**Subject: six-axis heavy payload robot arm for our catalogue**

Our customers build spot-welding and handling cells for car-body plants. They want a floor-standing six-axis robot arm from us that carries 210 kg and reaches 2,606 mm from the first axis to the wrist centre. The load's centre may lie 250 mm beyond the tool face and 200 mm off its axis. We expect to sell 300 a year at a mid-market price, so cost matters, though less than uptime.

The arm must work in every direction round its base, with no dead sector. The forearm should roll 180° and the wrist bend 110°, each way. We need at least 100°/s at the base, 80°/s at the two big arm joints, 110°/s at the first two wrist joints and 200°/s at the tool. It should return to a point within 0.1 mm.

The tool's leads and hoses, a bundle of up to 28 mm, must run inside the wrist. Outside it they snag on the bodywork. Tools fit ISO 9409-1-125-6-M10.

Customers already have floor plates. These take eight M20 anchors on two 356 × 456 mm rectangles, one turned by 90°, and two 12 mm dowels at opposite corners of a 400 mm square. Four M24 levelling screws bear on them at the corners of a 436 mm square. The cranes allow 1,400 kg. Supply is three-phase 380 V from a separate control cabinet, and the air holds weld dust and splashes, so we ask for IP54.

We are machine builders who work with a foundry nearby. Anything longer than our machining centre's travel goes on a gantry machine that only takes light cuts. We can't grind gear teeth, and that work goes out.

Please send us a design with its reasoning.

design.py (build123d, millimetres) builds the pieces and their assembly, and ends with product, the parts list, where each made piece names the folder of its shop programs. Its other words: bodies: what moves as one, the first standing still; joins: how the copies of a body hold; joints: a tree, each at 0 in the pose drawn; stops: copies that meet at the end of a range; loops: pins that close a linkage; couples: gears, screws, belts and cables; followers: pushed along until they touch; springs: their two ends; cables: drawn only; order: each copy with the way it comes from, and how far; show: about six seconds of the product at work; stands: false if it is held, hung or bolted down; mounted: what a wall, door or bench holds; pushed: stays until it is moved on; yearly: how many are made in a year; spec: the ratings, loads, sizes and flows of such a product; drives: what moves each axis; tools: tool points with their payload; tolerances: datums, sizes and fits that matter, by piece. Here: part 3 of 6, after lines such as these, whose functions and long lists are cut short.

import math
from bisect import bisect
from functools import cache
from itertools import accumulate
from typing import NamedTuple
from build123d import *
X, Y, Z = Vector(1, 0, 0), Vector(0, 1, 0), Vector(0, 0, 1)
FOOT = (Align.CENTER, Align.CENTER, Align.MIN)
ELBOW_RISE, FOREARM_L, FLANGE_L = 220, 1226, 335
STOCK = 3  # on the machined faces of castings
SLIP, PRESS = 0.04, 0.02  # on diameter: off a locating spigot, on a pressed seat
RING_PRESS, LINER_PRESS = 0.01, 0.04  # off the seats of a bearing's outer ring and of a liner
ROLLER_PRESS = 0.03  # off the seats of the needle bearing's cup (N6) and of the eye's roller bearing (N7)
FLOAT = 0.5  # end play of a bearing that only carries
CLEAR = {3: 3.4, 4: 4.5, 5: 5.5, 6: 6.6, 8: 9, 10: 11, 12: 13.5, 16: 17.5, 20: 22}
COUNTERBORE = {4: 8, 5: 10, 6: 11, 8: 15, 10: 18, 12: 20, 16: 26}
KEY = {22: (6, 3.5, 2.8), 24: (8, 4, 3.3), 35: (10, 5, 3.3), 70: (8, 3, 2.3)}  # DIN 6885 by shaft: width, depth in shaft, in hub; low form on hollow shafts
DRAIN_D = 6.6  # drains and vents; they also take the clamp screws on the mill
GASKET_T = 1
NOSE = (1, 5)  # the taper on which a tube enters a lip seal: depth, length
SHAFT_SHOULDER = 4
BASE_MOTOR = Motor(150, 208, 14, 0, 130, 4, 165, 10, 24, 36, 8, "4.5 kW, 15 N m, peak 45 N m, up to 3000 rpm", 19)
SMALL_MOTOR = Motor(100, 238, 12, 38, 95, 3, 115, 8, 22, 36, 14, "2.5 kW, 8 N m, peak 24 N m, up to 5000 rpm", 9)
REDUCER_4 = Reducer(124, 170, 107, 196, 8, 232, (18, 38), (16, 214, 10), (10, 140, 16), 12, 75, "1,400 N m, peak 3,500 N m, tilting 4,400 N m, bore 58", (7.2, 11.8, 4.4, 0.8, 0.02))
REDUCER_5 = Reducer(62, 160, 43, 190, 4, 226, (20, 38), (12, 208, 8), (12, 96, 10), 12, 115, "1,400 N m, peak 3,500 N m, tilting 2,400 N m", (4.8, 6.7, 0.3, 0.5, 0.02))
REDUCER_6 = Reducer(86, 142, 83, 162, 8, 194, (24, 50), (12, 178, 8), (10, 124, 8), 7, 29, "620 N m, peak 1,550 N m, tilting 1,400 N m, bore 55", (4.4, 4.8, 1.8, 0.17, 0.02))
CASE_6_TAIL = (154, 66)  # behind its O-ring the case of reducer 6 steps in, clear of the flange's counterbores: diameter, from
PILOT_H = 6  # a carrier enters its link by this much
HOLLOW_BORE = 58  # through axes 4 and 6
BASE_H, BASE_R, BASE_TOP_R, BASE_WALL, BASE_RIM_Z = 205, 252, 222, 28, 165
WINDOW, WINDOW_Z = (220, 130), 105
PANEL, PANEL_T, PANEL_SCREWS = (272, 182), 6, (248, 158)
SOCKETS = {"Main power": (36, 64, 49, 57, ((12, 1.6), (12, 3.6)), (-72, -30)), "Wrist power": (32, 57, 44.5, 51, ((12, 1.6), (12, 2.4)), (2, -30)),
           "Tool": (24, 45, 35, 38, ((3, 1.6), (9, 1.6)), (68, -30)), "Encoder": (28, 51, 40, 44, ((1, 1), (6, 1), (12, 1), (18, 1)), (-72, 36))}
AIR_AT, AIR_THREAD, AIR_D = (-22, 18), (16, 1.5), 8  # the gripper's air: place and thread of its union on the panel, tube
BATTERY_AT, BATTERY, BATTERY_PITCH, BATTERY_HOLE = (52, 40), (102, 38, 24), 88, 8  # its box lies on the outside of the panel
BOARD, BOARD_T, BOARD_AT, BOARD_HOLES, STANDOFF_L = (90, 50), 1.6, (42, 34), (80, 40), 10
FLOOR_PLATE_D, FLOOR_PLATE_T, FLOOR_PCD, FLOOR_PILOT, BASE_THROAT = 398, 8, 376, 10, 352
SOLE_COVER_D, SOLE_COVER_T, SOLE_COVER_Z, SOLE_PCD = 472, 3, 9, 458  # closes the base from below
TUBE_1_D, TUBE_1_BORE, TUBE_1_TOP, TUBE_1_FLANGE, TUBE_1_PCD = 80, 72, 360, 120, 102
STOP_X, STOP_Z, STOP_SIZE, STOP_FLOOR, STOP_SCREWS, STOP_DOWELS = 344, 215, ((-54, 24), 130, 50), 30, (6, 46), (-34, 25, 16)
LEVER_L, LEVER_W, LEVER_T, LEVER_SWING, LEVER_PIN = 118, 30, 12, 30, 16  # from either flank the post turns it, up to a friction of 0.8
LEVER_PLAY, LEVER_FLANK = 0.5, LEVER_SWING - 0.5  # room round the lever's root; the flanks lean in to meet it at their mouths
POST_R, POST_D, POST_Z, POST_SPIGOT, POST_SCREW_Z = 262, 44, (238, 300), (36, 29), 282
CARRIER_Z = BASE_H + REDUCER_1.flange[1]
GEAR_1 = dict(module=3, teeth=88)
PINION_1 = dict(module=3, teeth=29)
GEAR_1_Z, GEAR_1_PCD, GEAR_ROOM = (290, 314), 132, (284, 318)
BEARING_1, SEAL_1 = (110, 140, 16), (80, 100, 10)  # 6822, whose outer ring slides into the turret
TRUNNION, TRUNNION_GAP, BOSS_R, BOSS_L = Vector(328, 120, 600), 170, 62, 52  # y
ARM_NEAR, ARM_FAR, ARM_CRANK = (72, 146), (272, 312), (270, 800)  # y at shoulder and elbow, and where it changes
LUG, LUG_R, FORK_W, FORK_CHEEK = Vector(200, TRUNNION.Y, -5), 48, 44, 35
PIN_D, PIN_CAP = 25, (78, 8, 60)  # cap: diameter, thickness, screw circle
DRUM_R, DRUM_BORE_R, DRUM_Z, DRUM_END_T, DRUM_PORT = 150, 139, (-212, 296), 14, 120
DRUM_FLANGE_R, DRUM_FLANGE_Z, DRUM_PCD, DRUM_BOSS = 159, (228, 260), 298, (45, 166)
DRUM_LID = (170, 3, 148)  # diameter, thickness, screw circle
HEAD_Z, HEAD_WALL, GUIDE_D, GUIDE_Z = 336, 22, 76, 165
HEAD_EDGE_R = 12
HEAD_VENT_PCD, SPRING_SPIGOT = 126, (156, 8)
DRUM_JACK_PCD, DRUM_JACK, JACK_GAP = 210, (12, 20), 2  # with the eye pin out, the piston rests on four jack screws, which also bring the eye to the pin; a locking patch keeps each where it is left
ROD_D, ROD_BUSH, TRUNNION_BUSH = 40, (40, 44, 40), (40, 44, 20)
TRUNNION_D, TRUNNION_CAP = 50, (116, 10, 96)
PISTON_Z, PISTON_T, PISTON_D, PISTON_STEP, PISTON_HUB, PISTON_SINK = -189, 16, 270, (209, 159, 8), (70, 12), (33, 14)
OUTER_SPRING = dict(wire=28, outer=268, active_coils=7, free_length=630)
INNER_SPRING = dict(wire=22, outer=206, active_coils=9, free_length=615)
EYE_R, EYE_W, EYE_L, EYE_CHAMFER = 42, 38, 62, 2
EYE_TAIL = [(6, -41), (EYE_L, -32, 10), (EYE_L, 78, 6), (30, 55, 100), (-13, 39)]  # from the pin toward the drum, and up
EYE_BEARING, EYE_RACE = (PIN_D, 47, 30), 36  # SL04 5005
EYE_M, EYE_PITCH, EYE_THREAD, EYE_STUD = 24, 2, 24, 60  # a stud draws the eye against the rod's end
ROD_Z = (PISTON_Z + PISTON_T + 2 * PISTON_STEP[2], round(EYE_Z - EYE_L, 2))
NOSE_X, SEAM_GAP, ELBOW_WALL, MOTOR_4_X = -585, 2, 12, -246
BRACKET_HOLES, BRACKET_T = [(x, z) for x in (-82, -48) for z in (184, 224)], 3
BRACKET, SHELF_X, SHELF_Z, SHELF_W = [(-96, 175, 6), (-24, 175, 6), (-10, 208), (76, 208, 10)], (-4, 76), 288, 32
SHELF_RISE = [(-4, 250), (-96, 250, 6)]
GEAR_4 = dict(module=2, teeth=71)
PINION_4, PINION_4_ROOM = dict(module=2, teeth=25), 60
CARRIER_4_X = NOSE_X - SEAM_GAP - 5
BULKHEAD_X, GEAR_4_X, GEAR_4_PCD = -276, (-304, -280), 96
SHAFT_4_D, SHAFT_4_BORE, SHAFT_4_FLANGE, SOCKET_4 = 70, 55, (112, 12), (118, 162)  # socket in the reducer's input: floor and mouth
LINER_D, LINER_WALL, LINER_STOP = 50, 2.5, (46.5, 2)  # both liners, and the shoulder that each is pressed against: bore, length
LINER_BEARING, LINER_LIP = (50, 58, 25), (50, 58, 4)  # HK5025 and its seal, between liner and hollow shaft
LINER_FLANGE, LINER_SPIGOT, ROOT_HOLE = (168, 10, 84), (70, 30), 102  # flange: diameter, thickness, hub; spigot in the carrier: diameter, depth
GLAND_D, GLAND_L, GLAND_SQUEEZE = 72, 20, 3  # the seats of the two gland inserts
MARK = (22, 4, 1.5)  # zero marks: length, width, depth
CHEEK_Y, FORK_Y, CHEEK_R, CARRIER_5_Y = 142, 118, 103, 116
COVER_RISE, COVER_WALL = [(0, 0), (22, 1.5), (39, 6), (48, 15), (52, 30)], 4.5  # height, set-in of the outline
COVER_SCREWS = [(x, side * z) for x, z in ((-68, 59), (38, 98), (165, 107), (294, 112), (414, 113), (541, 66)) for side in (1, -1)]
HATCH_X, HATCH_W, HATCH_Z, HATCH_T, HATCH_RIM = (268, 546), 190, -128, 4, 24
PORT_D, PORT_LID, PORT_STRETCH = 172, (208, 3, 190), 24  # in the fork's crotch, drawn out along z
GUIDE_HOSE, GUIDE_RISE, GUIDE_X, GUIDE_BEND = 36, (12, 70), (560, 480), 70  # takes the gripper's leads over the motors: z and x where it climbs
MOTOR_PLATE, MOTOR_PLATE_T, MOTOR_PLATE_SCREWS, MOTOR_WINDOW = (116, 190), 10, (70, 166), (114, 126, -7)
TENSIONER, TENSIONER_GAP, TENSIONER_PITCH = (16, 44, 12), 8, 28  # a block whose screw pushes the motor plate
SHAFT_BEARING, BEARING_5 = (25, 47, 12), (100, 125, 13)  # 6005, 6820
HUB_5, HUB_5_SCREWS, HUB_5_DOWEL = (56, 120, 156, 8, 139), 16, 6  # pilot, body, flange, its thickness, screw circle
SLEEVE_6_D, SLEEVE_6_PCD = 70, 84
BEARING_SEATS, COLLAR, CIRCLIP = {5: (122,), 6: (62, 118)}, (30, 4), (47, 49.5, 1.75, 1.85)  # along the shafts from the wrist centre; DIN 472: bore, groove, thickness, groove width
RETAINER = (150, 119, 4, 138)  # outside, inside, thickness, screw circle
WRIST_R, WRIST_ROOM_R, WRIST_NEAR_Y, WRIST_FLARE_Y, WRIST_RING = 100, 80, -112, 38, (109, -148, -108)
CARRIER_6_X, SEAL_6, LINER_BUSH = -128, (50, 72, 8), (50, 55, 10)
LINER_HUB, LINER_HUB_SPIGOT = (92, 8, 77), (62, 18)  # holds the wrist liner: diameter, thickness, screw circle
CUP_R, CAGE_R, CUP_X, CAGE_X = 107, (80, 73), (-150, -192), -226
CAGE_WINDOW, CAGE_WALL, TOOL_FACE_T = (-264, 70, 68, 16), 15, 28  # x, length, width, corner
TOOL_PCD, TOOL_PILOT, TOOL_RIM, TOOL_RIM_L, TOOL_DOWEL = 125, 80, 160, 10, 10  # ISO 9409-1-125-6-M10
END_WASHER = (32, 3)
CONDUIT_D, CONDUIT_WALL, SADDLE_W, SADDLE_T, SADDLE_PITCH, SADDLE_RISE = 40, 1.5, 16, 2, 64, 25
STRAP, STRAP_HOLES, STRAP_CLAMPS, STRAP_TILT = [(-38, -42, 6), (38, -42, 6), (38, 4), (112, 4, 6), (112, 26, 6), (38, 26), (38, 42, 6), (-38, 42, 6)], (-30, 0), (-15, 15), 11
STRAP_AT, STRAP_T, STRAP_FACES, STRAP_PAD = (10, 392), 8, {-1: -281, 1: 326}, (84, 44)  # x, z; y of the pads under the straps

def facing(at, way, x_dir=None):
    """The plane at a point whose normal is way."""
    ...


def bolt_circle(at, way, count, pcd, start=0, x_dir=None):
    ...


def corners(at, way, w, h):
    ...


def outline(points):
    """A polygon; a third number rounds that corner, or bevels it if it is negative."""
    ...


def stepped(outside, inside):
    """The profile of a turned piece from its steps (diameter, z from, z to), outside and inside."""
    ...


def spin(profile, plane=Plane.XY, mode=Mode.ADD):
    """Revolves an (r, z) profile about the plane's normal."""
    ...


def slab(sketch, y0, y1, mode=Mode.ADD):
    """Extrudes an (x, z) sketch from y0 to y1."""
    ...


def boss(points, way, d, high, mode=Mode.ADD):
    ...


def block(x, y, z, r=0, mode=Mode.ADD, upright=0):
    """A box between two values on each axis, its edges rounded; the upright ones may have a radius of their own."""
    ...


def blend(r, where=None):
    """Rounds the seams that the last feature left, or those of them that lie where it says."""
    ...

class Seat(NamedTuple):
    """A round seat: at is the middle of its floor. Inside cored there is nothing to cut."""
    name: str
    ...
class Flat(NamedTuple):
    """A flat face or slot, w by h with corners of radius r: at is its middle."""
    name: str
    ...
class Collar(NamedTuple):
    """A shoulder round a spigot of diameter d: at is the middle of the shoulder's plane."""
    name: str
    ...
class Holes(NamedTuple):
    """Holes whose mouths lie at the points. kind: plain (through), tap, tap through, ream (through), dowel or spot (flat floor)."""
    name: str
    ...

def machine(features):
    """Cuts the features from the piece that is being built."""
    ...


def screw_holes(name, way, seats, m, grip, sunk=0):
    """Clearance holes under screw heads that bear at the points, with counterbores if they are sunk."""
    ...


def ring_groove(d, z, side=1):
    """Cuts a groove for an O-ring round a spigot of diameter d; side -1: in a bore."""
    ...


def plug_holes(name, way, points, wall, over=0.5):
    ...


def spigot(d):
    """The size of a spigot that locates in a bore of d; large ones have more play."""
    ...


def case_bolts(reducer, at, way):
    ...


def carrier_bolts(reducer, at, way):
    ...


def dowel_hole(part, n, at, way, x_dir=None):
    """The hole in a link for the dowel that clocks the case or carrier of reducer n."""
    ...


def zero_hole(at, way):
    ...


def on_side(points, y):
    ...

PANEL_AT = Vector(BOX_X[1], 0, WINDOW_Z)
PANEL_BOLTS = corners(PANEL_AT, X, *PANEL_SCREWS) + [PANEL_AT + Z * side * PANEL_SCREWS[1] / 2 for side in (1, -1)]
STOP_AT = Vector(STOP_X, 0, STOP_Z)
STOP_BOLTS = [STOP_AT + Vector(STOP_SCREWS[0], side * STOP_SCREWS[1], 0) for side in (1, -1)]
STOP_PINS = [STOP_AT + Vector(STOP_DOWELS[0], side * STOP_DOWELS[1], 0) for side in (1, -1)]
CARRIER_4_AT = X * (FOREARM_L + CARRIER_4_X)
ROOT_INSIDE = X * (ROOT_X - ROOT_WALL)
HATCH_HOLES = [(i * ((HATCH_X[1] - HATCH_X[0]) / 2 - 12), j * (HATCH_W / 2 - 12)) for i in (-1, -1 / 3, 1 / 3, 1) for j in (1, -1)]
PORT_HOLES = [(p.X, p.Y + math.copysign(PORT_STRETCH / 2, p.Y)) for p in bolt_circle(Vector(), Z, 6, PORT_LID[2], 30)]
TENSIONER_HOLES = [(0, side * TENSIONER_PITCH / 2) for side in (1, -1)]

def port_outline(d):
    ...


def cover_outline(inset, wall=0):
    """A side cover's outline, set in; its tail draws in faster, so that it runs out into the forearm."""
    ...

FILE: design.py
# ======================================================================== wrist body and tool flange
CASE_5_AT, CARRIER_6_AT = Y * (CARRIER_5_Y - REDUCER_5.flange[1]), X * CARRIER_6_X
CASE_6_AT = CARRIER_6_AT - X * REDUCER_6.flange[1]
WRIST_CLAMPS = [Vector(0, WRIST_NEAR_Y + 4, side * 66) for side in (1, -1)]  # hold the casting on the mill, and are plugged for good
WRIST_PLUGS = {side: Vector(-90, 0, side * (WRIST_RING[0] - 2)) for side in (1, -1)}  # grease inlet and outlet
CUP_SEAT, CUP_FLOOR = CASE_6_AT - X * 22, CARRIER_6_AT - X * (REDUCER_6.length + 2)
LINER_6_X = (CUP_FLOOR.X - 11, WRIST_R + LINER_HUB[1] - LINER_STOP[1])
CASE_5_CORE = REDUCER_5.body_d - 2 * STOCK


@cache
def wrist_casting():
    r, front, back = WRIST_RING
    lip, face, flare = REDUCER_5.flange_d / 2, CASE_5_AT.Y + STOCK, WRIST_FLARE_Y
    with BuildPart() as casting:
        spin([(0, front - STOCK), (r, front - STOCK), (r, back, 60), (WRIST_R - 3, -40), (WRIST_R - 6, 0), (0, 0)], facing(Vector(), X))
        spin([(0, face - 1), (lip + 5, face - 1), (lip + 5, 130), (0, 130)], facing(Vector(), Y), Mode.SUBTRACT)
        spin([(0, WRIST_NEAR_Y - STOCK), (54, WRIST_NEAR_Y - STOCK), (56, WRIST_NEAR_Y + 4), (WRIST_R, WRIST_NEAR_Y + 4, 16),
              (WRIST_R, flare, 10), (lip, flare + 13, 8), (lip, face), (0, face)], facing(Vector(), Y))
        boss([X * (WRIST_R + STOCK)], -X, LINER_HUB[0] + 4, 22)
        spin([(0, -130), (31, -130), (31, WRIST_NEAR_Y + 22), (WRIST_ROOM_R, WRIST_NEAR_Y + 22, 10),
              (WRIST_ROOM_R, flare + 2, 6), (CASE_5_CORE / 2, flare + 14), (CASE_5_CORE / 2, 130), (0, 130)], facing(Vector(), Y), Mode.SUBTRACT)
        boss([Vector()], X, LINER_HUB_SPIGOT[0] - 2 * STOCK, WRIST_R + 20, Mode.SUBTRACT)
        spin([(0, front - 10), (80, front - 10), (80, CARRIER_6_X - PILOT_H - STOCK), (54, CARRIER_6_X - PILOT_H - STOCK),
              (54, back + 6), (60, back + 14, 6), (60, -20), (0, -20)], facing(Vector(), X), Mode.SUBTRACT)
        with BuildPart(mode=Mode.PRIVATE) as room:  # keeps the barrel's wall even
            spin([(0, back + 7), (WRIST_ROOM_R - 2, back + 7, 10), (WRIST_ROOM_R - 2, 0), (0, 0)], facing(Vector(), X))
            block((front, 10), (flare, 130), (-130, 130), 0, Mode.SUBTRACT)
        add(room.part, mode=Mode.SUBTRACT)
    return casting.part


WRIST_CUTS = [
    Seat("reducer 5 face", Y, CASE_5_AT, REDUCER_5.flange_d + 4, STOCK + 1, CASE_5_CORE),
    Seat("reducer 5 spigot", Y, CASE_5_AT - Y * 25, REDUCER_5.body_d, 25, CASE_5_CORE, fit=25),
    Holes("reducer 5 threads", Y, case_bolts(REDUCER_5, CASE_5_AT, Y), "tap", 8, 15),
    dowel_hole("case", 5, CASE_5_AT, Y),
    Seat("sleeve face", -Y, Y * WRIST_NEAR_Y, 116, STOCK + 0.5, 62),
    Seat("sleeve bore", -Y, Y * (WRIST_NEAR_Y + 23), SLEEVE_6_D, 23, 62, fit=23),
    Holes("sleeve threads", -Y, bolt_circle(Y * WRIST_NEAR_Y, -Y, 6, SLEEVE_6_PCD), "tap", 6, 13),
    plug_holes("clamp holes", -Y, WRIST_CLAMPS, 19),
    *[plug_holes("grease port", Z * side, [at], 31) for side, at in WRIST_PLUGS.items()],
    Seat("ring face", -X, X * WRIST_RING[1], 2 * WRIST_RING[0] + 6, STOCK + 1, 160),
    Seat("case room", -X, CARRIER_6_AT - X * PILOT_H, REDUCER_6.body_d + 4, 16, 108),
    Seat("carrier 6 recess", -X, CARRIER_6_AT, REDUCER_6.carrier_d, PILOT_H, 108, fit=PILOT_H),
    Holes("carrier 6 threads", -X, carrier_bolts(REDUCER_6, CARRIER_6_AT, -X), "tap", 8, 16),
    dowel_hole("carrier", 6, CARRIER_6_AT, -X),
    Seat("liner face", X, X * WRIST_R, LINER_HUB[0] + 6, 12, LINER_HUB_SPIGOT[0] - 2 * STOCK),
    Seat("liner bore", X, X * (WRIST_R - 28), LINER_HUB_SPIGOT[0], 28, LINER_HUB_SPIGOT[0] - 2 * STOCK, fit=28),
    Holes("liner threads", X, bolt_circle(X * WRIST_R, X, 4, LINER_HUB[2], 45), "tap", 5, 10),
    zero_hole(Vector(0, WRIST_NEAR_Y + 26, WRIST_R), Z),
    *[Flat("zero mark", Y * side, Vector(WRIST_RING[1] + MARK[0] / 2 - 2, side * (WRIST_RING[0] - MARK[2]), 0), MARK[0] + 4, MARK[1], 3, MARK[1] / 2) for side in (1, -1)],
]


def make_wrist_body():
    with BuildPart() as wrist:
        add(wrist_casting())
        machine(WRIST_CUTS)
    return wrist.part


TOOL_AT, FLANGE_THROAT = X * -FLANGE_L, HOLLOW_BORE + 1
CUP_STEP = CARRIER_6_AT - X * (CASE_6_TAIL[1] + 1)


@cache
def flange_casting():
    x, length, width, r = CAGE_WINDOW
    inner, tail = CAGE_R[1] - CAGE_WALL, CASE_6_TAIL[0] / 2 - STOCK
    with BuildPart() as casting:
        spin([(TOOL_PILOT / 2 - STOCK, -FLANGE_L - STOCK), (TOOL_RIM / 2 + STOCK, -FLANGE_L - STOCK), (TOOL_RIM / 2 + STOCK, TOOL_RIM_L - FLANGE_L), (CAGE_R[1] + 1, TOOL_RIM_L + 9 - FLANGE_L, 5), (CAGE_R[0], CAGE_X - 2, 20), (CUP_R, CUP_X[1], 12), (CUP_R, CUP_X[0] + STOCK),
              (REDUCER_6.flange_d / 2 - 2, CUP_X[0] + STOCK), (REDUCER_6.flange_d / 2 - 2, CASE_6_AT.X + STOCK), (REDUCER_6.body_d / 2 - STOCK, CASE_6_AT.X + STOCK),
              (tail, CUP_STEP.X + STOCK), (tail, CUP_FLOOR.X + STOCK), (FLANGE_THROAT / 2, CUP_FLOOR.X + STOCK), (FLANGE_THROAT / 2, x + length / 2), (inner + 6, x + length / 2, 5),
              (inner, TOOL_FACE_T - FLANGE_L, 5), (TOOL_PILOT / 2 - STOCK, TOOL_FACE_T - FLANGE_L)], facing(Vector(), X))
        for way in (Y, Z):
            with BuildSketch(facing(X * x, way)):
                RectangleRounded(length, width, r)
            extrude(amount=CUP_R, both=True, mode=Mode.SUBTRACT)
    return casting.part

FLANGE_CUTS = [
    Seat("rim", X, X * CUP_X[0], 2 * CUP_R + 6, STOCK + 1, REDUCER_6.flange_d - 4),
    Seat("case face", X, CASE_6_AT, REDUCER_6.flange_d + 2, CUP_X[0] - CASE_6_AT.X + 0.5, REDUCER_6.body_d - 2 * STOCK),
    Seat("case spigot", X, CUP_STEP, REDUCER_6.body_d, CASE_6_AT.X - CUP_STEP.X, CASE_6_TAIL[0] - 2 * STOCK, fit=CASE_6_AT.X - CUP_STEP.X),
    Seat("case room", X, CUP_FLOOR, CASE_6_TAIL[0] + 1, CUP_STEP.X - CUP_FLOOR.X, FLANGE_THROAT),
    Seat("seal seat", X, CUP_FLOOR - X * (SEAL_6[2] + 1), SEAL_6[1], SEAL_6[2] + 1, FLANGE_THROAT, fit=SEAL_6[2] + 1),
    Seat("tool face", -X, TOOL_AT, TOOL_RIM + 2 * STOCK + 6, STOCK + 1, TOOL_PILOT - 2 * STOCK),
    Collar("tool rim", -X, TOOL_AT + X * (TOOL_RIM_L + 5), TOOL_RIM, TOOL_RIM_L + 5 + STOCK + 1, TOOL_RIM + 2 * STOCK + 6),
    Seat("tool pilot", -X, TOOL_AT + X * 8, TOOL_PILOT, 8, TOOL_PILOT - 2 * STOCK, fit=8),
    Holes("tool threads", -X, bolt_circle(TOOL_AT, -X, 6, TOOL_PCD), "tap", 10, 16),
    Holes("tool dowel", -X, bolt_circle(TOOL_AT, -X, 1, TOOL_PCD, 90), "dowel", TOOL_DOWEL, 12),
    *screw_holes("case holes", -X, case_bolts(REDUCER_6, CUP_SEAT, -X), 8, CASE_6_AT.X - CUP_SEAT.X + 4, 30),
    dowel_hole("case", 6, CASE_6_AT, X),
    Flat("zero mark", -Y, Vector(CUP_X[0] - MARK[0] / 2 + 2, MARK[2] - CUP_R, 0), MARK[0] + 4, MARK[1], 3, MARK[1] / 2),
]


def make_tool_flange():
    with BuildPart() as flange:
        add(flange_casting())
        machine(FLANGE_CUTS)
    return flange.part


# ======================================================================== balancer castings
DRUM_MOUTH, DRUM_END = Z * DRUM_Z[1], Z * DRUM_Z[0]
HEAD_SEAT = Z * (HEAD_Z - 14)


@cache
def drum_skin():
    with BuildPart() as skin:
        spin([(0, DRUM_Z[0]), (DRUM_LID[0] / 2 + 4, DRUM_Z[0]), (DRUM_R, DRUM_Z[0] + 2, 22), (DRUM_R, DRUM_FLANGE_Z[0], 60),
              (DRUM_FLANGE_R, DRUM_FLANGE_Z[1], 60), (DRUM_FLANGE_R, DRUM_Z[1] + STOCK), (0, DRUM_Z[1] + STOCK)])
        for side in (1, -1):
            spin([(0, 120), (DRUM_BOSS[0] + 4, 120), (DRUM_BOSS[0], DRUM_BOSS[1] + STOCK), (0, DRUM_BOSS[1] + STOCK)], facing(Vector(), Y * side))
            blend(6)
    return skin.part


@cache
def drum_casting():
    with BuildPart() as casting:
        add(drum_skin())
        floor = DRUM_Z[0] + DRUM_END_T
        spin([(0, DRUM_Z[0] - 10), (DRUM_PORT / 2, DRUM_Z[0] - 10), (DRUM_PORT / 2, floor), (DRUM_BORE_R, floor, 12), (DRUM_BORE_R, DRUM_Z[1] + 10), (0, DRUM_Z[1] + 10)], mode=Mode.SUBTRACT)
    return casting.part


DRUM_CUTS = [
    Seat("mouth face", Z, DRUM_MOUTH, 2 * DRUM_FLANGE_R + 6, STOCK + 1, 2 * DRUM_BORE_R),
    Seat("head spigot", Z, DRUM_MOUTH - Z * 8, 2 * DRUM_BORE_R + 4, 8, 2 * DRUM_BORE_R, fit=8),
    Holes("head threads", Z, bolt_circle(DRUM_MOUTH, Z, 12, DRUM_PCD, 15), "tap", 8, 18),
    Holes("jack threads", -Z, bolt_circle(DRUM_END, -Z, 4, DRUM_JACK_PCD, 45), "tap through", DRUM_JACK[0], DRUM_END_T + 1),
    Holes("lid threads", -Z, bolt_circle(DRUM_END, -Z, 6, DRUM_LID[2]), "tap through", 6, DRUM_END_T + 1),
    *[cut for side in (1, -1) for at in [Y * side * DRUM_BOSS[1]] for cut in (
        Seat("trunnion face", Y * side, at, 2 * DRUM_BOSS[0] + 6, STOCK + 1),
        Seat("bush seat", Y * side, at - Y * side * (TRUNNION_BUSH[2] + 1), TRUNNION_BUSH[1], TRUNNION_BUSH[2] + 1, fit=TRUNNION_BUSH[2] + 1))],
]


def make_balancer_drum():
    with BuildPart() as drum:
        add(drum_casting())
        machine(DRUM_CUTS)
    return drum.part


@cache
def head_casting():
    floor, rim = HEAD_Z - HEAD_WALL, DRUM_Z[1] - 6 - STOCK
    step = floor - SPRING_SPIGOT[1]
    with BuildPart() as casting:
        spin([(17, GUIDE_Z - STOCK), (GUIDE_D / 2 - 3, GUIDE_Z - STOCK), (GUIDE_D / 2 + 2, step, 10), (SPRING_SPIGOT[0] / 2 - 0.5, step, 2), (SPRING_SPIGOT[0] / 2, floor),
              (DRUM_BORE_R - 3, floor, 1.5), (DRUM_BORE_R - 2, rim), (DRUM_FLANGE_R - 0.8, rim),
              (DRUM_FLANGE_R + 0.2, HEAD_Z, HEAD_EDGE_R), (17, HEAD_Z)])
    return casting.part


HEAD_CUTS = [
    Collar("joint face", -Z, DRUM_MOUTH, spigot(2 * DRUM_BORE_R + 4), 6 + STOCK + 1, 2 * DRUM_FLANGE_R + 10),
    Collar("spigot end", -Z, DRUM_MOUTH - Z * 6, 2 * DRUM_BORE_R - 12, STOCK + 1, 2 * DRUM_BORE_R + 14),
    Seat("bush seat", -Z, Z * (GUIDE_Z + ROD_BUSH[2]), ROD_BUSH[1], ROD_BUSH[2] + STOCK, 34, fit=ROD_BUSH[2] + STOCK),
    Seat("bush seat", Z, Z * (HEAD_Z - ROD_BUSH[2] - 1), ROD_BUSH[1], ROD_BUSH[2] + 1, 34, fit=ROD_BUSH[2] + 1),
    Holes("rod bore", Z, [Z * HEAD_Z], "spot", ROD_D + 1, HEAD_Z - GUIDE_Z - ROD_BUSH[2] + 1),
    *screw_holes("screw holes", Z, bolt_circle(HEAD_SEAT, Z, 12, DRUM_PCD, 15), 8, 36, 14),
    Holes("vents", Z, bolt_circle(Z * HEAD_Z, Z, 4, HEAD_VENT_PCD, 45), "plain", DRAIN_D, HEAD_WALL + SPRING_SPIGOT[1] + 1),
]


def make_balancer_head():
    with BuildPart() as head:
        add(head_casting())
        machine(HEAD_CUTS)
    return head.part


BACKLASH, BEVEL_PLAY = 0.04, 0.15  # off each tooth
PINIONS = {1: (PINION_1, BASE_MOTOR.shaft_d, 46, 18, 42), 4: (PINION_4, SMALL_MOTOR.shaft_d, 60, 32, 36)}  # gear, bore, end and start of the teeth from the motor's face, hub
PINION_SEAT = 33  # as long as a pulley: the end washer presses both on the shaft's shoulder
tip_d = lambda gear: gear["module"] * (gear["teeth"] + 2)
fit = lambda d: d - SLIP / 2

WHEEL_1_STEPS = ([(100 - SLIP, CARRIER_Z - 3, CARRIER_Z + 2), (146, CARRIER_Z + 2, GEAR_1_Z[0]), (tip_d(GEAR_1), *GEAR_1_Z), (117, GEAR_1_Z[1], GEAR_ROOM[1]),
                  (BEARING_1[0] + PRESS, GEAR_ROOM[1], GEAR_ROOM[1] + BEARING_1[2])], [(90, CARRIER_Z - 3, GEAR_ROOM[1] + BEARING_1[2])])
WHEEL_1_SEATS = bolt_circle(Z * (GEAR_1_Z[1] - 8), Z, 6, GEAR_1_PCD)
WHEEL_4_STEPS = ([(tip_d(GEAR_4), *GEAR_4_X)], [(SHAFT_4_D + 8, *GEAR_4_X)])
WHEEL_4_SEATS = bolt_circle(Z * (GEAR_4_X[1] - 7), Z, 6, GEAR_4_PCD)
SHAFT_4_X = (CARRIER_4_X + SOCKET_4[0] + 1, MOTOR_4_X)
BEARING_4_X, LINER_BEARING_X = MOTOR_4_X - 25, MOTOR_4_X - LINER_BEARING[2] - LINER_LIP[2] - 3
SHAFT_4_STEPS = ([(fit(SHAFT_4_D), SHAFT_4_X[0], SHAFT_4_X[0] + 48), (SHAFT_4_D + 2, SHAFT_4_X[0] + 48, GEAR_4_X[0] - SHAFT_4_FLANGE[1]),
                  (SHAFT_4_FLANGE[0], GEAR_4_X[0] - SHAFT_4_FLANGE[1], GEAR_4_X[0]), (SHAFT_4_D + 8 - SLIP, GEAR_4_X[0], GEAR_4_X[1] + 1), (SHAFT_4_D + 6, GEAR_4_X[1] + 1, BEARING_4_X),
                  (SHAFT_4_D + PRESS / 2, BEARING_4_X, SHAFT_4_X[1])], [(SHAFT_4_BORE, SHAFT_4_X[0], LINER_BEARING_X), (LINER_BEARING[1] - ROLLER_PRESS, LINER_BEARING_X, SHAFT_4_X[1])])
# The liner flange is the steel ring under the forearm's ten screws. It also centres the liner in the carrier, and holds the gland.
LINER_4_X = (CARRIER_4_AT.X + 6, FOREARM_L + MOTOR_4_X + 8)
RING_4_X, LINER_GLAND_X, LINER_END_X = ROOT_INSIDE.X - LINER_FLANGE[1], ROOT_INSIDE.X - GLAND_L, CARRIER_4_AT.X + LINER_SPIGOT[1] - 2
LINER_FLANGE_STEPS = ([(LINER_FLANGE[2], LINER_GLAND_X, RING_4_X), (LINER_FLANGE[0], RING_4_X, ROOT_INSIDE.X), (LINER_FLANGE[2], ROOT_INSIDE.X, CARRIER_4_AT.X - 2),
                       (LINER_SPIGOT[0] - SLIP, CARRIER_4_AT.X - 2, LINER_END_X)],
                      [(GLAND_D, LINER_GLAND_X, ROOT_INSIDE.X), (GLAND_D - 6, ROOT_INSIDE.X, CARRIER_4_AT.X - 8), (LINER_STOP[0], CARRIER_4_AT.X - 8, LINER_4_X[0]),
                       (LINER_D - LINER_PRESS, LINER_4_X[0], LINER_END_X)])
LINER_FLANGE_SEATS, LINER_FLANGE_GROOVE = carrier_bolts(REDUCER_4, Z * RING_4_X, -Z), (LINER_SPIGOT[0], LINER_END_X - 7)
LINER_HUB_X = (WRIST_R - LINER_HUB_SPIGOT[1], WRIST_R + LINER_HUB[1])
LINER_HUB_STEPS = ([(LINER_HUB_SPIGOT[0] - SLIP, LINER_HUB_X[0], WRIST_R), (LINER_HUB[0], WRIST_R, LINER_HUB_X[1])],
                   [(LINER_D - LINER_PRESS, LINER_HUB_X[0], LINER_6_X[1]), (LINER_STOP[0], LINER_6_X[1], LINER_HUB_X[1])])
LINER_HUB_SEATS, LINER_HUB_GROOVE = bolt_circle(Z * LINER_HUB_X[1], Z, 4, LINER_HUB[2], 45), (LINER_HUB_SPIGOT[0], WRIST_R - 9)
PULLEY_Y = CHEEK_Y + SHAFT_SHOULDER
SHAFT_ENDS = {5: (78, PULLEY_Y + PINION_SEAT - 1), 6: (39.5, PULLEY_Y + PINION_SEAT - 1)}
BEARING_5_AT, SLEEVE_GROOVE = CHEEK_Y - BEARING_5[2] - FLOAT, -WRIST_NEAR_Y - 10
SLEEVE_6_STEPS = ([(SLEEVE_6_D - SLIP, BEARING_SEATS[6][0] - 4, -WRIST_NEAR_Y), (BEARING_5[0] + 6, -WRIST_NEAR_Y, BEARING_5_AT), (BEARING_5[0] + PRESS, BEARING_5_AT, CHEEK_Y)],
                  [(42, BEARING_SEATS[6][0] - 4, BEARING_SEATS[6][0]), (SHAFT_BEARING[1], BEARING_SEATS[6][0], CHEEK_Y)])
SLEEVE_6_SEATS = bolt_circle(Z * (14 - WRIST_NEAR_Y), Z, 6, SLEEVE_6_PCD)
HUB_5_STEPS = ([(HUB_5[0] - SLIP, CARRIER_5_Y - 5, CARRIER_5_Y), (spigot(HUB_5[1]), CARRIER_5_Y, CHEEK_Y), (HUB_5[2], CHEEK_Y, CHEEK_Y + HUB_5[3])],
               [(42, CARRIER_5_Y - 5, BEARING_SEATS[5][0]), (SHAFT_BEARING[1], BEARING_SEATS[5][0], CHEEK_Y + HUB_5[3])])
HUB_5_SEATS = carrier_bolts(REDUCER_5, Z * (CARRIER_5_Y + 20), Z), bolt_circle(Z * (CHEEK_Y + 5), Z, HUB_5_SCREWS, HUB_5[4], 180 / HUB_5_SCREWS)
CIRCLIP_AT = {n: seats[-1] + SHAFT_BEARING[2] for n, seats in BEARING_SEATS.items()}
SPACER_STEPS = tuple([(d, BEARING_SEATS[6][0] + SHAFT_BEARING[2], BEARING_SEATS[6][1])] for d in (31, 25.2))
WASHER_STEPS = ([(END_WASHER[0], 0, END_WASHER[1])], [(CLEAR[8], 0, END_WASHER[1])])
TUBE_1_Z = (BASE_RIM_Z - GASKET_T - FLOOR_PLATE_T, BASE_RIM_Z + 7)  # foot, and top of the flange
TUBE_1_STEPS = ([(TUBE_1_D - SLIP, TUBE_1_Z[0], BASE_RIM_Z), (TUBE_1_FLANGE, BASE_RIM_Z, TUBE_1_Z[1]), (TUBE_1_D, TUBE_1_Z[1], TUBE_1_TOP)], [(TUBE_1_BORE, TUBE_1_Z[0], TUBE_1_TOP)])
TUBE_1_SEATS = bolt_circle(Z * TUBE_1_Z[1], Z, 4, TUBE_1_PCD)
POST_TOP = POST_Z[1] + POST_SPIGOT[1]
POST_STEPS = ([(POST_D, *POST_Z), (POST_SPIGOT[0] - SLIP, POST_Z[1], POST_TOP)], [(COUNTERBORE[16], POST_Z[0], POST_SCREW_Z), (CLEAR[16], POST_SCREW_Z, POST_TOP)])
PISTON_FACE, PISTON_SEAT, PISTON_TOP = PISTON_Z + PISTON_T, PISTON_Z + PISTON_SINK[1], ROD_Z[0] + PISTON_HUB[1]
PISTON_STEPS = ([(PISTON_D, PISTON_Z, PISTON_FACE), (PISTON_STEP[0], PISTON_FACE, PISTON_FACE + PISTON_STEP[2]), (PISTON_STEP[1], PISTON_FACE + PISTON_STEP[2], ROD_Z[0]),
                 (PISTON_HUB[0], ROD_Z[0], PISTON_TOP)], [(PISTON_SINK[0], PISTON_Z, PISTON_SEAT), (CLEAR[20], PISTON_SEAT, ROD_Z[0]), (ROD_D + 0.1, ROD_Z[0], PISTON_TOP)])
CAP_FROM = TRUNNION_GAP + BOSS_L - STOCK
TRUNNION_STEPS = ([(TRUNNION_BUSH[0] - 0.05, DRUM_BOSS[1] - TRUNNION_BUSH[2], DRUM_BOSS[1] + 0.3), (TRUNNION_D - SLIP, DRUM_BOSS[1] + 0.3, CAP_FROM),
                   (TRUNNION_CAP[0], CAP_FROM, CAP_FROM + TRUNNION_CAP[1])], [])
TRUNNION_SEATS = bolt_circle(Z * (CAP_FROM + 4), Z, 10, TRUNNION_CAP[2])
PIN_STEPS = ([(fit(PIN_D), ARM_NEAR[0] + 2, ARM_FAR[0]), (PIN_CAP[0], ARM_FAR[0], ARM_FAR[0] + PIN_CAP[1])], [])
PIN_SEATS = bolt_circle(Z * (ARM_FAR[0] + 4), Z, 8, PIN_CAP[2])
EYE_SPACER_STEPS = tuple([(d, EYE_BEARING[2] / 2, FORK_W / 2 - 1.5)] for d in (32, PIN_D + 0.2))


def pinion_steps(n):
    gear, bore, end, start, hub = PINIONS[n]
    seat = SHAFT_SHOULDER + PINION_SEAT
    return [(hub, SHAFT_SHOULDER, start), (tip_d(gear), start, end)], [(bore, SHAFT_SHOULDER, seat), (END_WASHER[0] + 1, seat, end)]


def wrist_shaft_steps(n):
    (start, end), seat, d = SHAFT_ENDS[n], BEARING_SEATS[n][0], SMALL_MOTOR.shaft_d
    return [(fit(d), start, seat - COLLAR[1]), (COLLAR[0], seat - COLLAR[1], seat), (SHAFT_BEARING[0] + PRESS / 2, seat, PULLEY_Y), (fit(d), PULLEY_Y, end)], []


def key_seat(d, middle, length):
    return Flat("keyway", X, Vector(d / 2 - KEY[d][1], 0, middle), KEY[d][0], length, 6, KEY[d][0] / 2)


KEYS = {"pulley": (22, PULLEY_Y + 16, 25), 5: (22, 92, 25), 6: (22, 48.5, 14), 4: (70, SHAFT_4_X[0] + 27, 28)}  # shaft, middle, length
WHEEL_1_CUTS = screw_holes("screw holes", Z, WHEEL_1_SEATS, 6, 23, 8)
WHEEL_4_CUTS = screw_holes("screw holes", Z, WHEEL_4_SEATS, 6, 17, 7)
SHAFT_4_CUTS = [key_seat(*KEYS[4]), Holes("wheel threads", Z, bolt_circle(Z * GEAR_4_X[0], Z, 6, GEAR_4_PCD), "tap through", 6, SHAFT_4_FLANGE[1] + 1)]
WRIST_SHAFT_CUTS = {n: [key_seat(*KEYS["pulley"]), key_seat(*KEYS[n]), Holes("end thread", Z, [Z * ends[1]], "tap", 8, 15)] for n, ends in SHAFT_ENDS.items()}
WRIST_SHAFT_CUTS[6].append(Holes("end thread", -Z, [Z * SHAFT_ENDS[6][0]], "tap", 8, 15))
SLEEVE_6_CUTS = screw_holes("screw holes", Z, SLEEVE_6_SEATS, 6, 14, CHEEK_Y + WRIST_NEAR_Y - 14)
HUB_5_CUTS = [*screw_holes("carrier holes", Z, HUB_5_SEATS[0], 10, 20, 14), *screw_holes("flange holes", Z, HUB_5_SEATS[1], 8, 5, 3),
              Holes("dowel hole", Z, bolt_circle(Z * (CHEEK_Y + HUB_5[3]), Z, 1, HUB_5[4], 180), "ream", HUB_5_DOWEL, HUB_5[3] + 1), dowel_hole("carrier", 5, Z * CARRIER_5_Y, -Z, -X)]
LINER_FLANGE_CUTS = screw_holes("screw holes", -Z, LINER_FLANGE_SEATS, REDUCER_4.carrier_bolts[2], LINER_FLANGE[1])
LINER_HUB_CUTS = screw_holes("screw holes", Z, LINER_HUB_SEATS, 5, LINER_HUB[1])
TUBE_1_CUTS = screw_holes("screw holes", Z, TUBE_1_SEATS, 6, TUBE_1_Z[1] - BASE_RIM_Z)
TRUNNION_PULLERS = corners(Z * (CAP_FROM + TRUNNION_CAP[1]), Z, 26, 14)
TRUNNION_CUTS = screw_holes("screw holes", Z, TRUNNION_SEATS, 6, 4, 6) + [Holes("puller threads", Z, TRUNNION_PULLERS, "tap", 6, 10)]
PIN_CUTS = screw_holes("screw holes", Z, PIN_SEATS, 6, 4, 4) + [Holes("puller thread", Z, [Z * (ARM_FAR[0] + PIN_CAP[1])], "tap", 12, 16)]
ROD_CUTS = [Holes("piston thread", -Z, [Z * ROD_Z[0]], "tap", 20, 34), Holes("eye thread", Z, [Z * ROD_Z[1]], "tap", EYE_M, 42, pitch=EYE_PITCH)]


def tooth_gaps(module, teeth):
    """The gaps between involute teeth, 20 degrees, with a tooth on +x."""
    pitch, pressure = module * teeth / 2, math.radians(20)
    base, root, tip = pitch * math.cos(pressure), pitch - 1.25 * module, pitch + module + 0.3
    involute = lambda r: math.tan(a := math.acos(min(base / r, 1))) - a
    half = lambda r: math.pi / (2 * teeth) + BACKLASH / (2 * pitch) - involute(pitch) + involute(r)
    polar = lambda r, a: (r * math.cos(a), r * math.sin(a))
    form = root + 0.45 * module
    flank = [polar(root, half(form) - 0.36 * module / root), polar(root + 0.12 * module, half(form) - 0.13 * module / root)]
    flank += [polar(r, half(r)) for r in (form + (tip - form) * k / 5 for k in range(6))]
    with BuildSketch() as gap:
        with BuildLine():
            upper, lower = Spline(*flank), Spline(*[(x, -y) for x, y in flank])
            Line(upper @ 0, lower @ 0)
            Line(upper @ 1, lower @ 1)
        make_face()
    return [Rot(0, 0, 360 * (k + 0.5) / teeth) * gap.face() for k in range(teeth)]


def keyway(d, z0, z1):
    width, _, depth = KEY[d]
    block((0, d / 2 + depth), (-width / 2, width / 2), (z0, z1), 0, Mode.SUBTRACT)


def taper_nose(d, z, side):
    """Tapers the end of a tube that lies at z and points to this side."""
    deep, long = NOSE
    spin([(d / 2 - deep, z), (d / 2 + 1, z), (d / 2 + 1, z - side * long), (d / 2, z - side * long)], mode=Mode.SUBTRACT)


def turned(steps, cuts=(), gear=None, teeth_z=None, bore_key=None, clip_at=None, groove=None, nose=False):
    """A turned piece from its steps, with its teeth, keyway, grooves for circlip and O-ring, tapered top end, and holes."""
    with BuildPart() as piece:
        spin(stepped(*steps))
        if nose:
            taper_nose(*steps[0][-1][::2], 1)
        if gear:
            extrude([Pos(0, 0, teeth_z[0] - 0.5) * gap for gap in tooth_gaps(**gear)], teeth_z[1] - teeth_z[0] + 1, dir=Z, mode=Mode.SUBTRACT)
        if bore_key:
            keyway(bore_key, steps[1][0][1] - 1, steps[1][0][2] + 1)
        if clip_at:
            boss([Z * clip_at], Z, CIRCLIP[1], CIRCLIP[3], Mode.SUBTRACT)
        if groove:
            ring_groove(*groove)
        machine(cuts)
    return piece.part


def make_centre_gear():
    return turned(WHEEL_1_STEPS, WHEEL_1_CUTS, GEAR_1, GEAR_1_Z)


def make_pinion_1():
    return turned(pinion_steps(1), gear=PINION_1, teeth_z=PINIONS[1][3:1:-1], bore_key=PINIONS[1][1])


def make_wheel_4():
    return turned(WHEEL_4_STEPS, WHEEL_4_CUTS, GEAR_4, GEAR_4_X)


def make_pinion_4():
    return turned(pinion_steps(4), gear=PINION_4, teeth_z=PINIONS[4][3:1:-1], bore_key=PINIONS[4][1])


def make_hollow_shaft():
    return turned(SHAFT_4_STEPS, SHAFT_4_CUTS)


def make_shaft_5():
    return turned(wrist_shaft_steps(5), WRIST_SHAFT_CUTS[5])


def make_bevel_shaft():
    return turned(wrist_shaft_steps(6), WRIST_SHAFT_CUTS[6])


def make_hub_5():
    return turned(HUB_5_STEPS, HUB_5_CUTS, clip_at=CIRCLIP_AT[5])


def make_bevel_sleeve():
    return turned(SLEEVE_6_STEPS, SLEEVE_6_CUTS, clip_at=CIRCLIP_AT[6], groove=(SLEEVE_6_D, SLEEVE_GROOVE))


def make_bearing_spacer():
    return turned(SPACER_STEPS)


def make_end_washer():
    return turned(WASHER_STEPS)


def make_cable_tube():
    return turned(TUBE_1_STEPS, TUBE_1_CUTS, nose=True)


def make_liner_flange():
    return turned(LINER_FLANGE_STEPS, LINER_FLANGE_CUTS, groove=LINER_FLANGE_GROOVE)


def make_liner_hub():
    return turned(LINER_HUB_STEPS, LINER_HUB_CUTS, groove=LINER_HUB_GROOVE)


def make_stop_post():
    return turned(POST_STEPS)


def make_piston():
    return turned(PISTON_STEPS)


def make_trunnion_pin():
    return turned(TRUNNION_STEPS, TRUNNION_CUTS)


def make_eye_pin():
    return turned(PIN_STEPS, PIN_CUTS)


def make_eye_spacer():
    return turned(EYE_SPACER_STEPS)


def tube(outer, inner, z0, z1):
    with BuildPart() as piece:
        spin([(inner / 2, z0), (outer / 2, z0), (outer / 2, z1), (inner / 2, z1)])
    return piece.part


EYE_CUTS = [Seat("bearing seat", Z, Z * -(EYE_W / 2 + 1), EYE_BEARING[1] - ROLLER_PRESS, EYE_W + 1, fit=EYE_W + 1), Holes("stud thread", X, [X * EYE_L], "tap", EYE_M, EYE_THREAD, pitch=EYE_PITCH)]


def eye_outline():
    with BuildSketch() as sketch:
        with BuildLine():
            low, high = [Vector(*p).normalized() * EYE_R for p in (EYE_TAIL[0], EYE_TAIL[-1])]
            FilletPolyline(low, *[p[:2] for p in EYE_TAIL[1:-1]], high, radius=[p[2] for p in EYE_TAIL[1:-1]])
            ThreePointArc(high, (-EYE_R, 0), low)
        make_face()
    return sketch.sketch


def make_rod_eye():
    """Its bore lies along z, and its tail points to the drum along x."""
    with BuildPart() as eye:
        extrude(eye_outline(), EYE_W / 2, both=True)
        chamfer(eye.faces().filter_by(Axis.Z).edges(), EYE_CHAMFER)
        machine(EYE_CUTS)
    return eye.part


def make_balancer_rod():
    with BuildPart() as rod:
        boss([Z * ROD_Z[0]], Z, ROD_D, ROD_Z[1] - ROD_Z[0])
        machine(ROD_CUTS)
    return rod.part


SPRING_SEATS = {"outer": (PISTON_FACE, OUTER_SPRING), "inner": (PISTON_FACE + PISTON_STEP[2], INNER_SPRING)}
SPRING_END = HEAD_Z - HEAD_WALL


def spring(which):
    seat, size = SPRING_SEATS[which]
    return tube(size["outer"], size["outer"] - 2 * size["wire"], 0, SPRING_END - seat)


def make_outer_spring():
    return spring("outer")


def make_inner_spring():
    return spring("inner")


def liner(ends):
    with BuildPart() as piece:
        add(tube(LINER_D, LINER_D - 2 * LINER_WALL, *ends))
        for z, side in zip(ends, (-1, 1)):
            taper_nose(LINER_D, z, side)
    return piece.part


def make_forearm_liner():
    return liner(LINER_4_X)


def make_wrist_liner():
    return liner(LINER_6_X)


TENSIONER_CUTS = [Holes("screw holes", Z, [Vector(*p, TENSIONER[2]) for p in TENSIONER_HOLES], "plain", CLEAR[5], TENSIONER[2] + 1),
                  Holes("jack thread", -X, [Vector(-TENSIONER[0] / 2, 0, TENSIONER[2] / 2)], "tap through", 6, TENSIONER[0] + 1)]


def make_tensioner():
    with BuildPart() as tensioner:
        Box(*TENSIONER, align=FOOT)
        machine(TENSIONER_CUTS)
    return tensioner.part


# ======================================================================== swing stop of axis 1
STOP_SEAT = STOP_SIZE[2] - 17
STOP_CUTS = [Holes("pivot thread", Z, [Z * STOP_FLOOR], "tap", 12, 20),
             Holes("dowel holes", Z, [p - STOP_AT + Z * STOP_FLOOR for p in STOP_PINS], "ream", STOP_DOWELS[2], STOP_FLOOR + 1),
             *screw_holes("screw holes", Z, [p - STOP_AT + Z * STOP_SEAT for p in STOP_BOLTS], 16, STOP_SEAT, STOP_SIZE[2] - STOP_SEAT)]


def stop_flanks(r, mouth, swing):
    """A flank, the arc of radius r round the pivot and the other flank, each as start, middle and end; they reach to x = mouth."""
    root, way = (Y * -r).rotate(Axis.Z, swing), (-X).rotate(Axis.Z, swing)
    flank = [root + way * k * (mouth - root.X) / way.X for k in (1, 0.5, 0)]
    other = [Vector(p.X, -p.Y) for p in flank[::-1]]
    return flank, [root, X * r, other[0]], other


def stop_pocket():
    """The fan in which the lever swings; its flanks are the stops."""
    flank, arc, other = stop_flanks(LEVER_W / 2 + LEVER_PLAY, STOP_SIZE[0][0] - 1, LEVER_FLANK)
    with BuildSketch() as fan:
        with BuildLine():
            Polyline(other[0], other[2], flank[0], flank[2])
            ThreePointArc(*arc)
        make_face()
    return fan.sketch


def make_stop_block():
    (x0, x1), w, h = STOP_SIZE
    with BuildPart() as stop:
        block((x0, x1), (-w / 2, w / 2), (0, h))
        extrude(Pos(0, 0, STOP_FLOOR) * stop_pocket(), h, dir=Z, mode=Mode.SUBTRACT)
        machine(STOP_CUTS)
    return stop.part


def make_swing_lever():
    with BuildPart() as lever:
        with BuildSketch():
            with Locations((LEVER_W / 2 - (LEVER_L + LEVER_W / 2) / 2, 0)):
                SlotOverall(LEVER_L + LEVER_W / 2, LEVER_W)
            Circle(LEVER_PIN / 2, mode=Mode.SUBTRACT)
        extrude(amount=LEVER_T)
    return lever.part


# ======================================================================== sheet pieces
def flat_points(points, plane):
    return [tuple(plane.to_local_coords(p))[:2] for p in points]


def plate(shape, thickness, holes=(), threads=()):
    """A flat piece from its outline, its cut holes (diameter, places) and its tapped ones (thread, places, and the pitch if it is fine)."""
    with BuildPart() as piece:
        with BuildSketch():
            add(shape)
            for d, places, *_ in [*holes, *threads]:
                with Locations(*places):
                    Circle(d / 2, mode=Mode.SUBTRACT)
        extrude(amount=thickness, dir=Z)
    return piece.part


def disc(d, inside=0):
    with BuildSketch() as sketch:
        Circle(d / 2)
        if inside:
            Circle(inside / 2, mode=Mode.SUBTRACT)
    return sketch.sketch


def panel(w, h, r, window=None):
    with BuildSketch() as sketch:
        RectangleRounded(w, h, r)
        if window:
            RectangleRounded(*window, r, mode=Mode.SUBTRACT)
    return sketch.sketch


def ring_of(count, pcd, start=0):
    return flat_points(bolt_circle(Vector(), Z, count, pcd, start), Plane.XY)


def grid(at, w, h):
    return [(at[0] + i * w / 2, at[1] + j * h / 2) for i in (-1, 1) for j in (-1, 1)]


PANEL_HOLES = flat_points(PANEL_BOLTS, facing(PANEL_AT, X))
SOCKET_AT = {name: size[-1] for name, size in SOCKETS.items()}
SOCKET_HOLES = [p for _, _, pitch, *_, at in SOCKETS.values() for p in grid(at, pitch, pitch)]
BATTERY_HOLES = [(BATTERY_AT[0] + side * BATTERY_PITCH / 2, BATTERY_AT[1]) for side in (1, -1)]

BOARD_POSTS, EARTH_AT = grid(BOARD_AT, *BOARD_HOLES), (-24, 50)
PANEL_THREADS = [(4, SOCKET_HOLES), (3, BOARD_POSTS), (5, BATTERY_HOLES), (6, [EARTH_AT]), (AIR_THREAD[0], [AIR_AT], AIR_THREAD[1])]
FLOOR_THREADS = [(6, ring_of(4, TUBE_1_PCD))]
FLOOR_CUTS = [Collar("rim", Z, Z * -0.5, spigot(FLOOR_PLATE_D), FLOOR_PLATE_T + 1, FLOOR_PLATE_D + 8),
              Seat("tube bore", Z, Z * -0.5, TUBE_1_D, FLOOR_PLATE_T + 0.5, TUBE_1_D - 2, fit=FLOOR_PLATE_T + 0.5)]
MOTOR_PLATE_THREADS = [(8, ring_of(4, SMALL_MOTOR.pcd, 45))]
STRAP_THREADS = [(6, [(u, side * SADDLE_PITCH / 2) for u in STRAP_CLAMPS for side in (1, -1)])]
GROMMET, GROMMET_AT = (GUIDE_HOSE, 44, 52, 3), (0, GUIDE_RISE[1])  # bore, groove, flange, lip


def make_connector_panel():
    sockets = [(shell - 5, [at]) for *_, shell, _, at in SOCKETS.values()]
    return plate(panel(*PANEL, 10), PANEL_T, [(CLEAR[6], PANEL_HOLES), (BATTERY_HOLE, [BATTERY_AT]), *sockets], PANEL_THREADS)


def make_panel_gasket():
    return plate(panel(*PANEL, 10, WINDOW), GASKET_T, [(CLEAR[6], PANEL_HOLES)])


def floor_blank():
    return plate(disc(FLOOR_PLATE_D + 2, TUBE_1_D - 2), FLOOR_PLATE_T, [(CLEAR[8], ring_of(8, FLOOR_PCD))], FLOOR_THREADS)


def make_floor_plate():
    with BuildPart() as floor:
        add(floor_blank())
        machine(FLOOR_CUTS)
    return floor.part


def make_floor_gasket():
    return plate(disc(FLOOR_PLATE_D - 1, TUBE_1_D + 0.4), GASKET_T, [(CLEAR[8], ring_of(8, FLOOR_PCD)), (CLEAR[6], ring_of(4, TUBE_1_PCD))])


def make_sole_cover():
    return plate(disc(SOLE_COVER_D), SOLE_COVER_T, [(CLEAR[5], ring_of(8, SOLE_PCD, 22.5)), (DRAIN_D, [(0, 0)])])


def make_sole_gasket():
    return plate(disc(SOLE_COVER_D, SOLE_PCD - 14), GASKET_T, [(CLEAR[5], ring_of(8, SOLE_PCD, 22.5))])


def make_drum_lid():
    return plate(disc(DRUM_LID[0]), DRUM_LID[1], [(CLEAR[6], ring_of(6, DRUM_LID[2]))])


def make_port_lid():
    return plate(port_outline(PORT_LID[0]), PORT_LID[1], [(CLEAR[5], PORT_HOLES), (GROMMET[1], [GROMMET_AT])])


def make_port_gasket():
    with BuildSketch() as shape:
        add(port_outline(PORT_LID[0]))
        add(port_outline(PORT_D), mode=Mode.SUBTRACT)
    return plate(shape.sketch, GASKET_T, [(CLEAR[5], PORT_HOLES)])


def make_bearing_retainer():
    return plate(disc(*RETAINER[:2]), RETAINER[2], [(CLEAR[5], ring_of(6, RETAINER[3]))])


def make_hatch():
    return plate(panel(HATCH_X[1] - HATCH_X[0], HATCH_W, 12), HATCH_T, [(CLEAR[5], HATCH_HOLES)])


def make_hatch_gasket():
    size = (HATCH_X[1] - HATCH_X[0], HATCH_W)
    return plate(panel(*size, 12, [s - 2 * HATCH_RIM for s in size]), GASKET_T, [(CLEAR[5], HATCH_HOLES)])


def make_cover_gasket():
    with BuildSketch() as shape:
        add(Face(cover_outline(0)))
        add(Face(cover_outline(0, COVER_WALL + 1)), mode=Mode.SUBTRACT)
        with Locations(*COVER_SCREWS):
            Circle(8)
    return plate(shape.sketch, GASKET_T, [(CLEAR[5], COVER_SCREWS)])


def make_motor_plate():
    with BuildSketch() as shape:
        RectangleRounded(*MOTOR_PLATE, 10)
        Circle(SMALL_MOTOR.spigot_d / 2 + 0.15, mode=Mode.SUBTRACT)
        with Locations(*grid((0, 0), *MOTOR_PLATE_SCREWS)):  # slots, to tension the belt
            SlotOverall(CLEAR[8] + 8, CLEAR[8], mode=Mode.SUBTRACT)
    return plate(shape.sketch, MOTOR_PLATE_T, threads=MOTOR_PLATE_THREADS)


def make_conduit_strap():
    return plate(outline(STRAP), STRAP_T, [(CLEAR[6], [(u, 0) for u in STRAP_HOLES])], STRAP_THREADS)


SHELF_MIDDLE, SHELF_HOLE_Y = sum(SHELF_X) / 2, 21


def bracket_leg(top):
    return outline([*BRACKET, (SHELF_X[1], top), (SHELF_X[0], top), *SHELF_RISE])


def shelf_holes(side):
    return [Vector(SHELF_MIDDLE + i * SADDLE_PITCH / 2, side * (BRACKET_T - SHELF_HOLE_Y), SHELF_Z) for i in (1, -1)]


def harness_bracket(side):
    """An angle whose leg lies on y = 0 and whose shelf folds in over the crest; side is the way its leg faces."""
    t, foot = BRACKET_T, SHELF_Z - 2 * BRACKET_T
    with BuildPart() as bracket:
        slab(bracket_leg(foot), *sorted((0, side * t)))
        with BuildSketch(Plane.YZ.offset(SHELF_X[0])):
            with BuildLine():
                outer = ThreePointArc(*[(side * (2 * t * math.cos(a) - t), foot + 2 * t * math.sin(a)) for a in (0, math.pi / 4, math.pi / 2)])
                inner = ThreePointArc(*[(side * (t * math.cos(a) - t), foot + t * math.sin(a)) for a in (0, math.pi / 4, math.pi / 2)])
                Polyline(outer @ 1, (side * (t - SHELF_W), SHELF_Z), (side * (t - SHELF_W), SHELF_Z - t), inner @ 1)
                Line(outer @ 0, inner @ 0)
            make_face()
        extrude(amount=SHELF_X[1] - SHELF_X[0], dir=X)
        boss(on_side(BRACKET_HOLES, -10), Y, CLEAR[6], 20, Mode.SUBTRACT)
        boss(shelf_holes(side), -Z, CLEAR[6], t, Mode.SUBTRACT)
    return bracket.part


def make_near_bracket():
    return harness_bracket(-1)


def make_far_bracket():
    return harness_bracket(1)
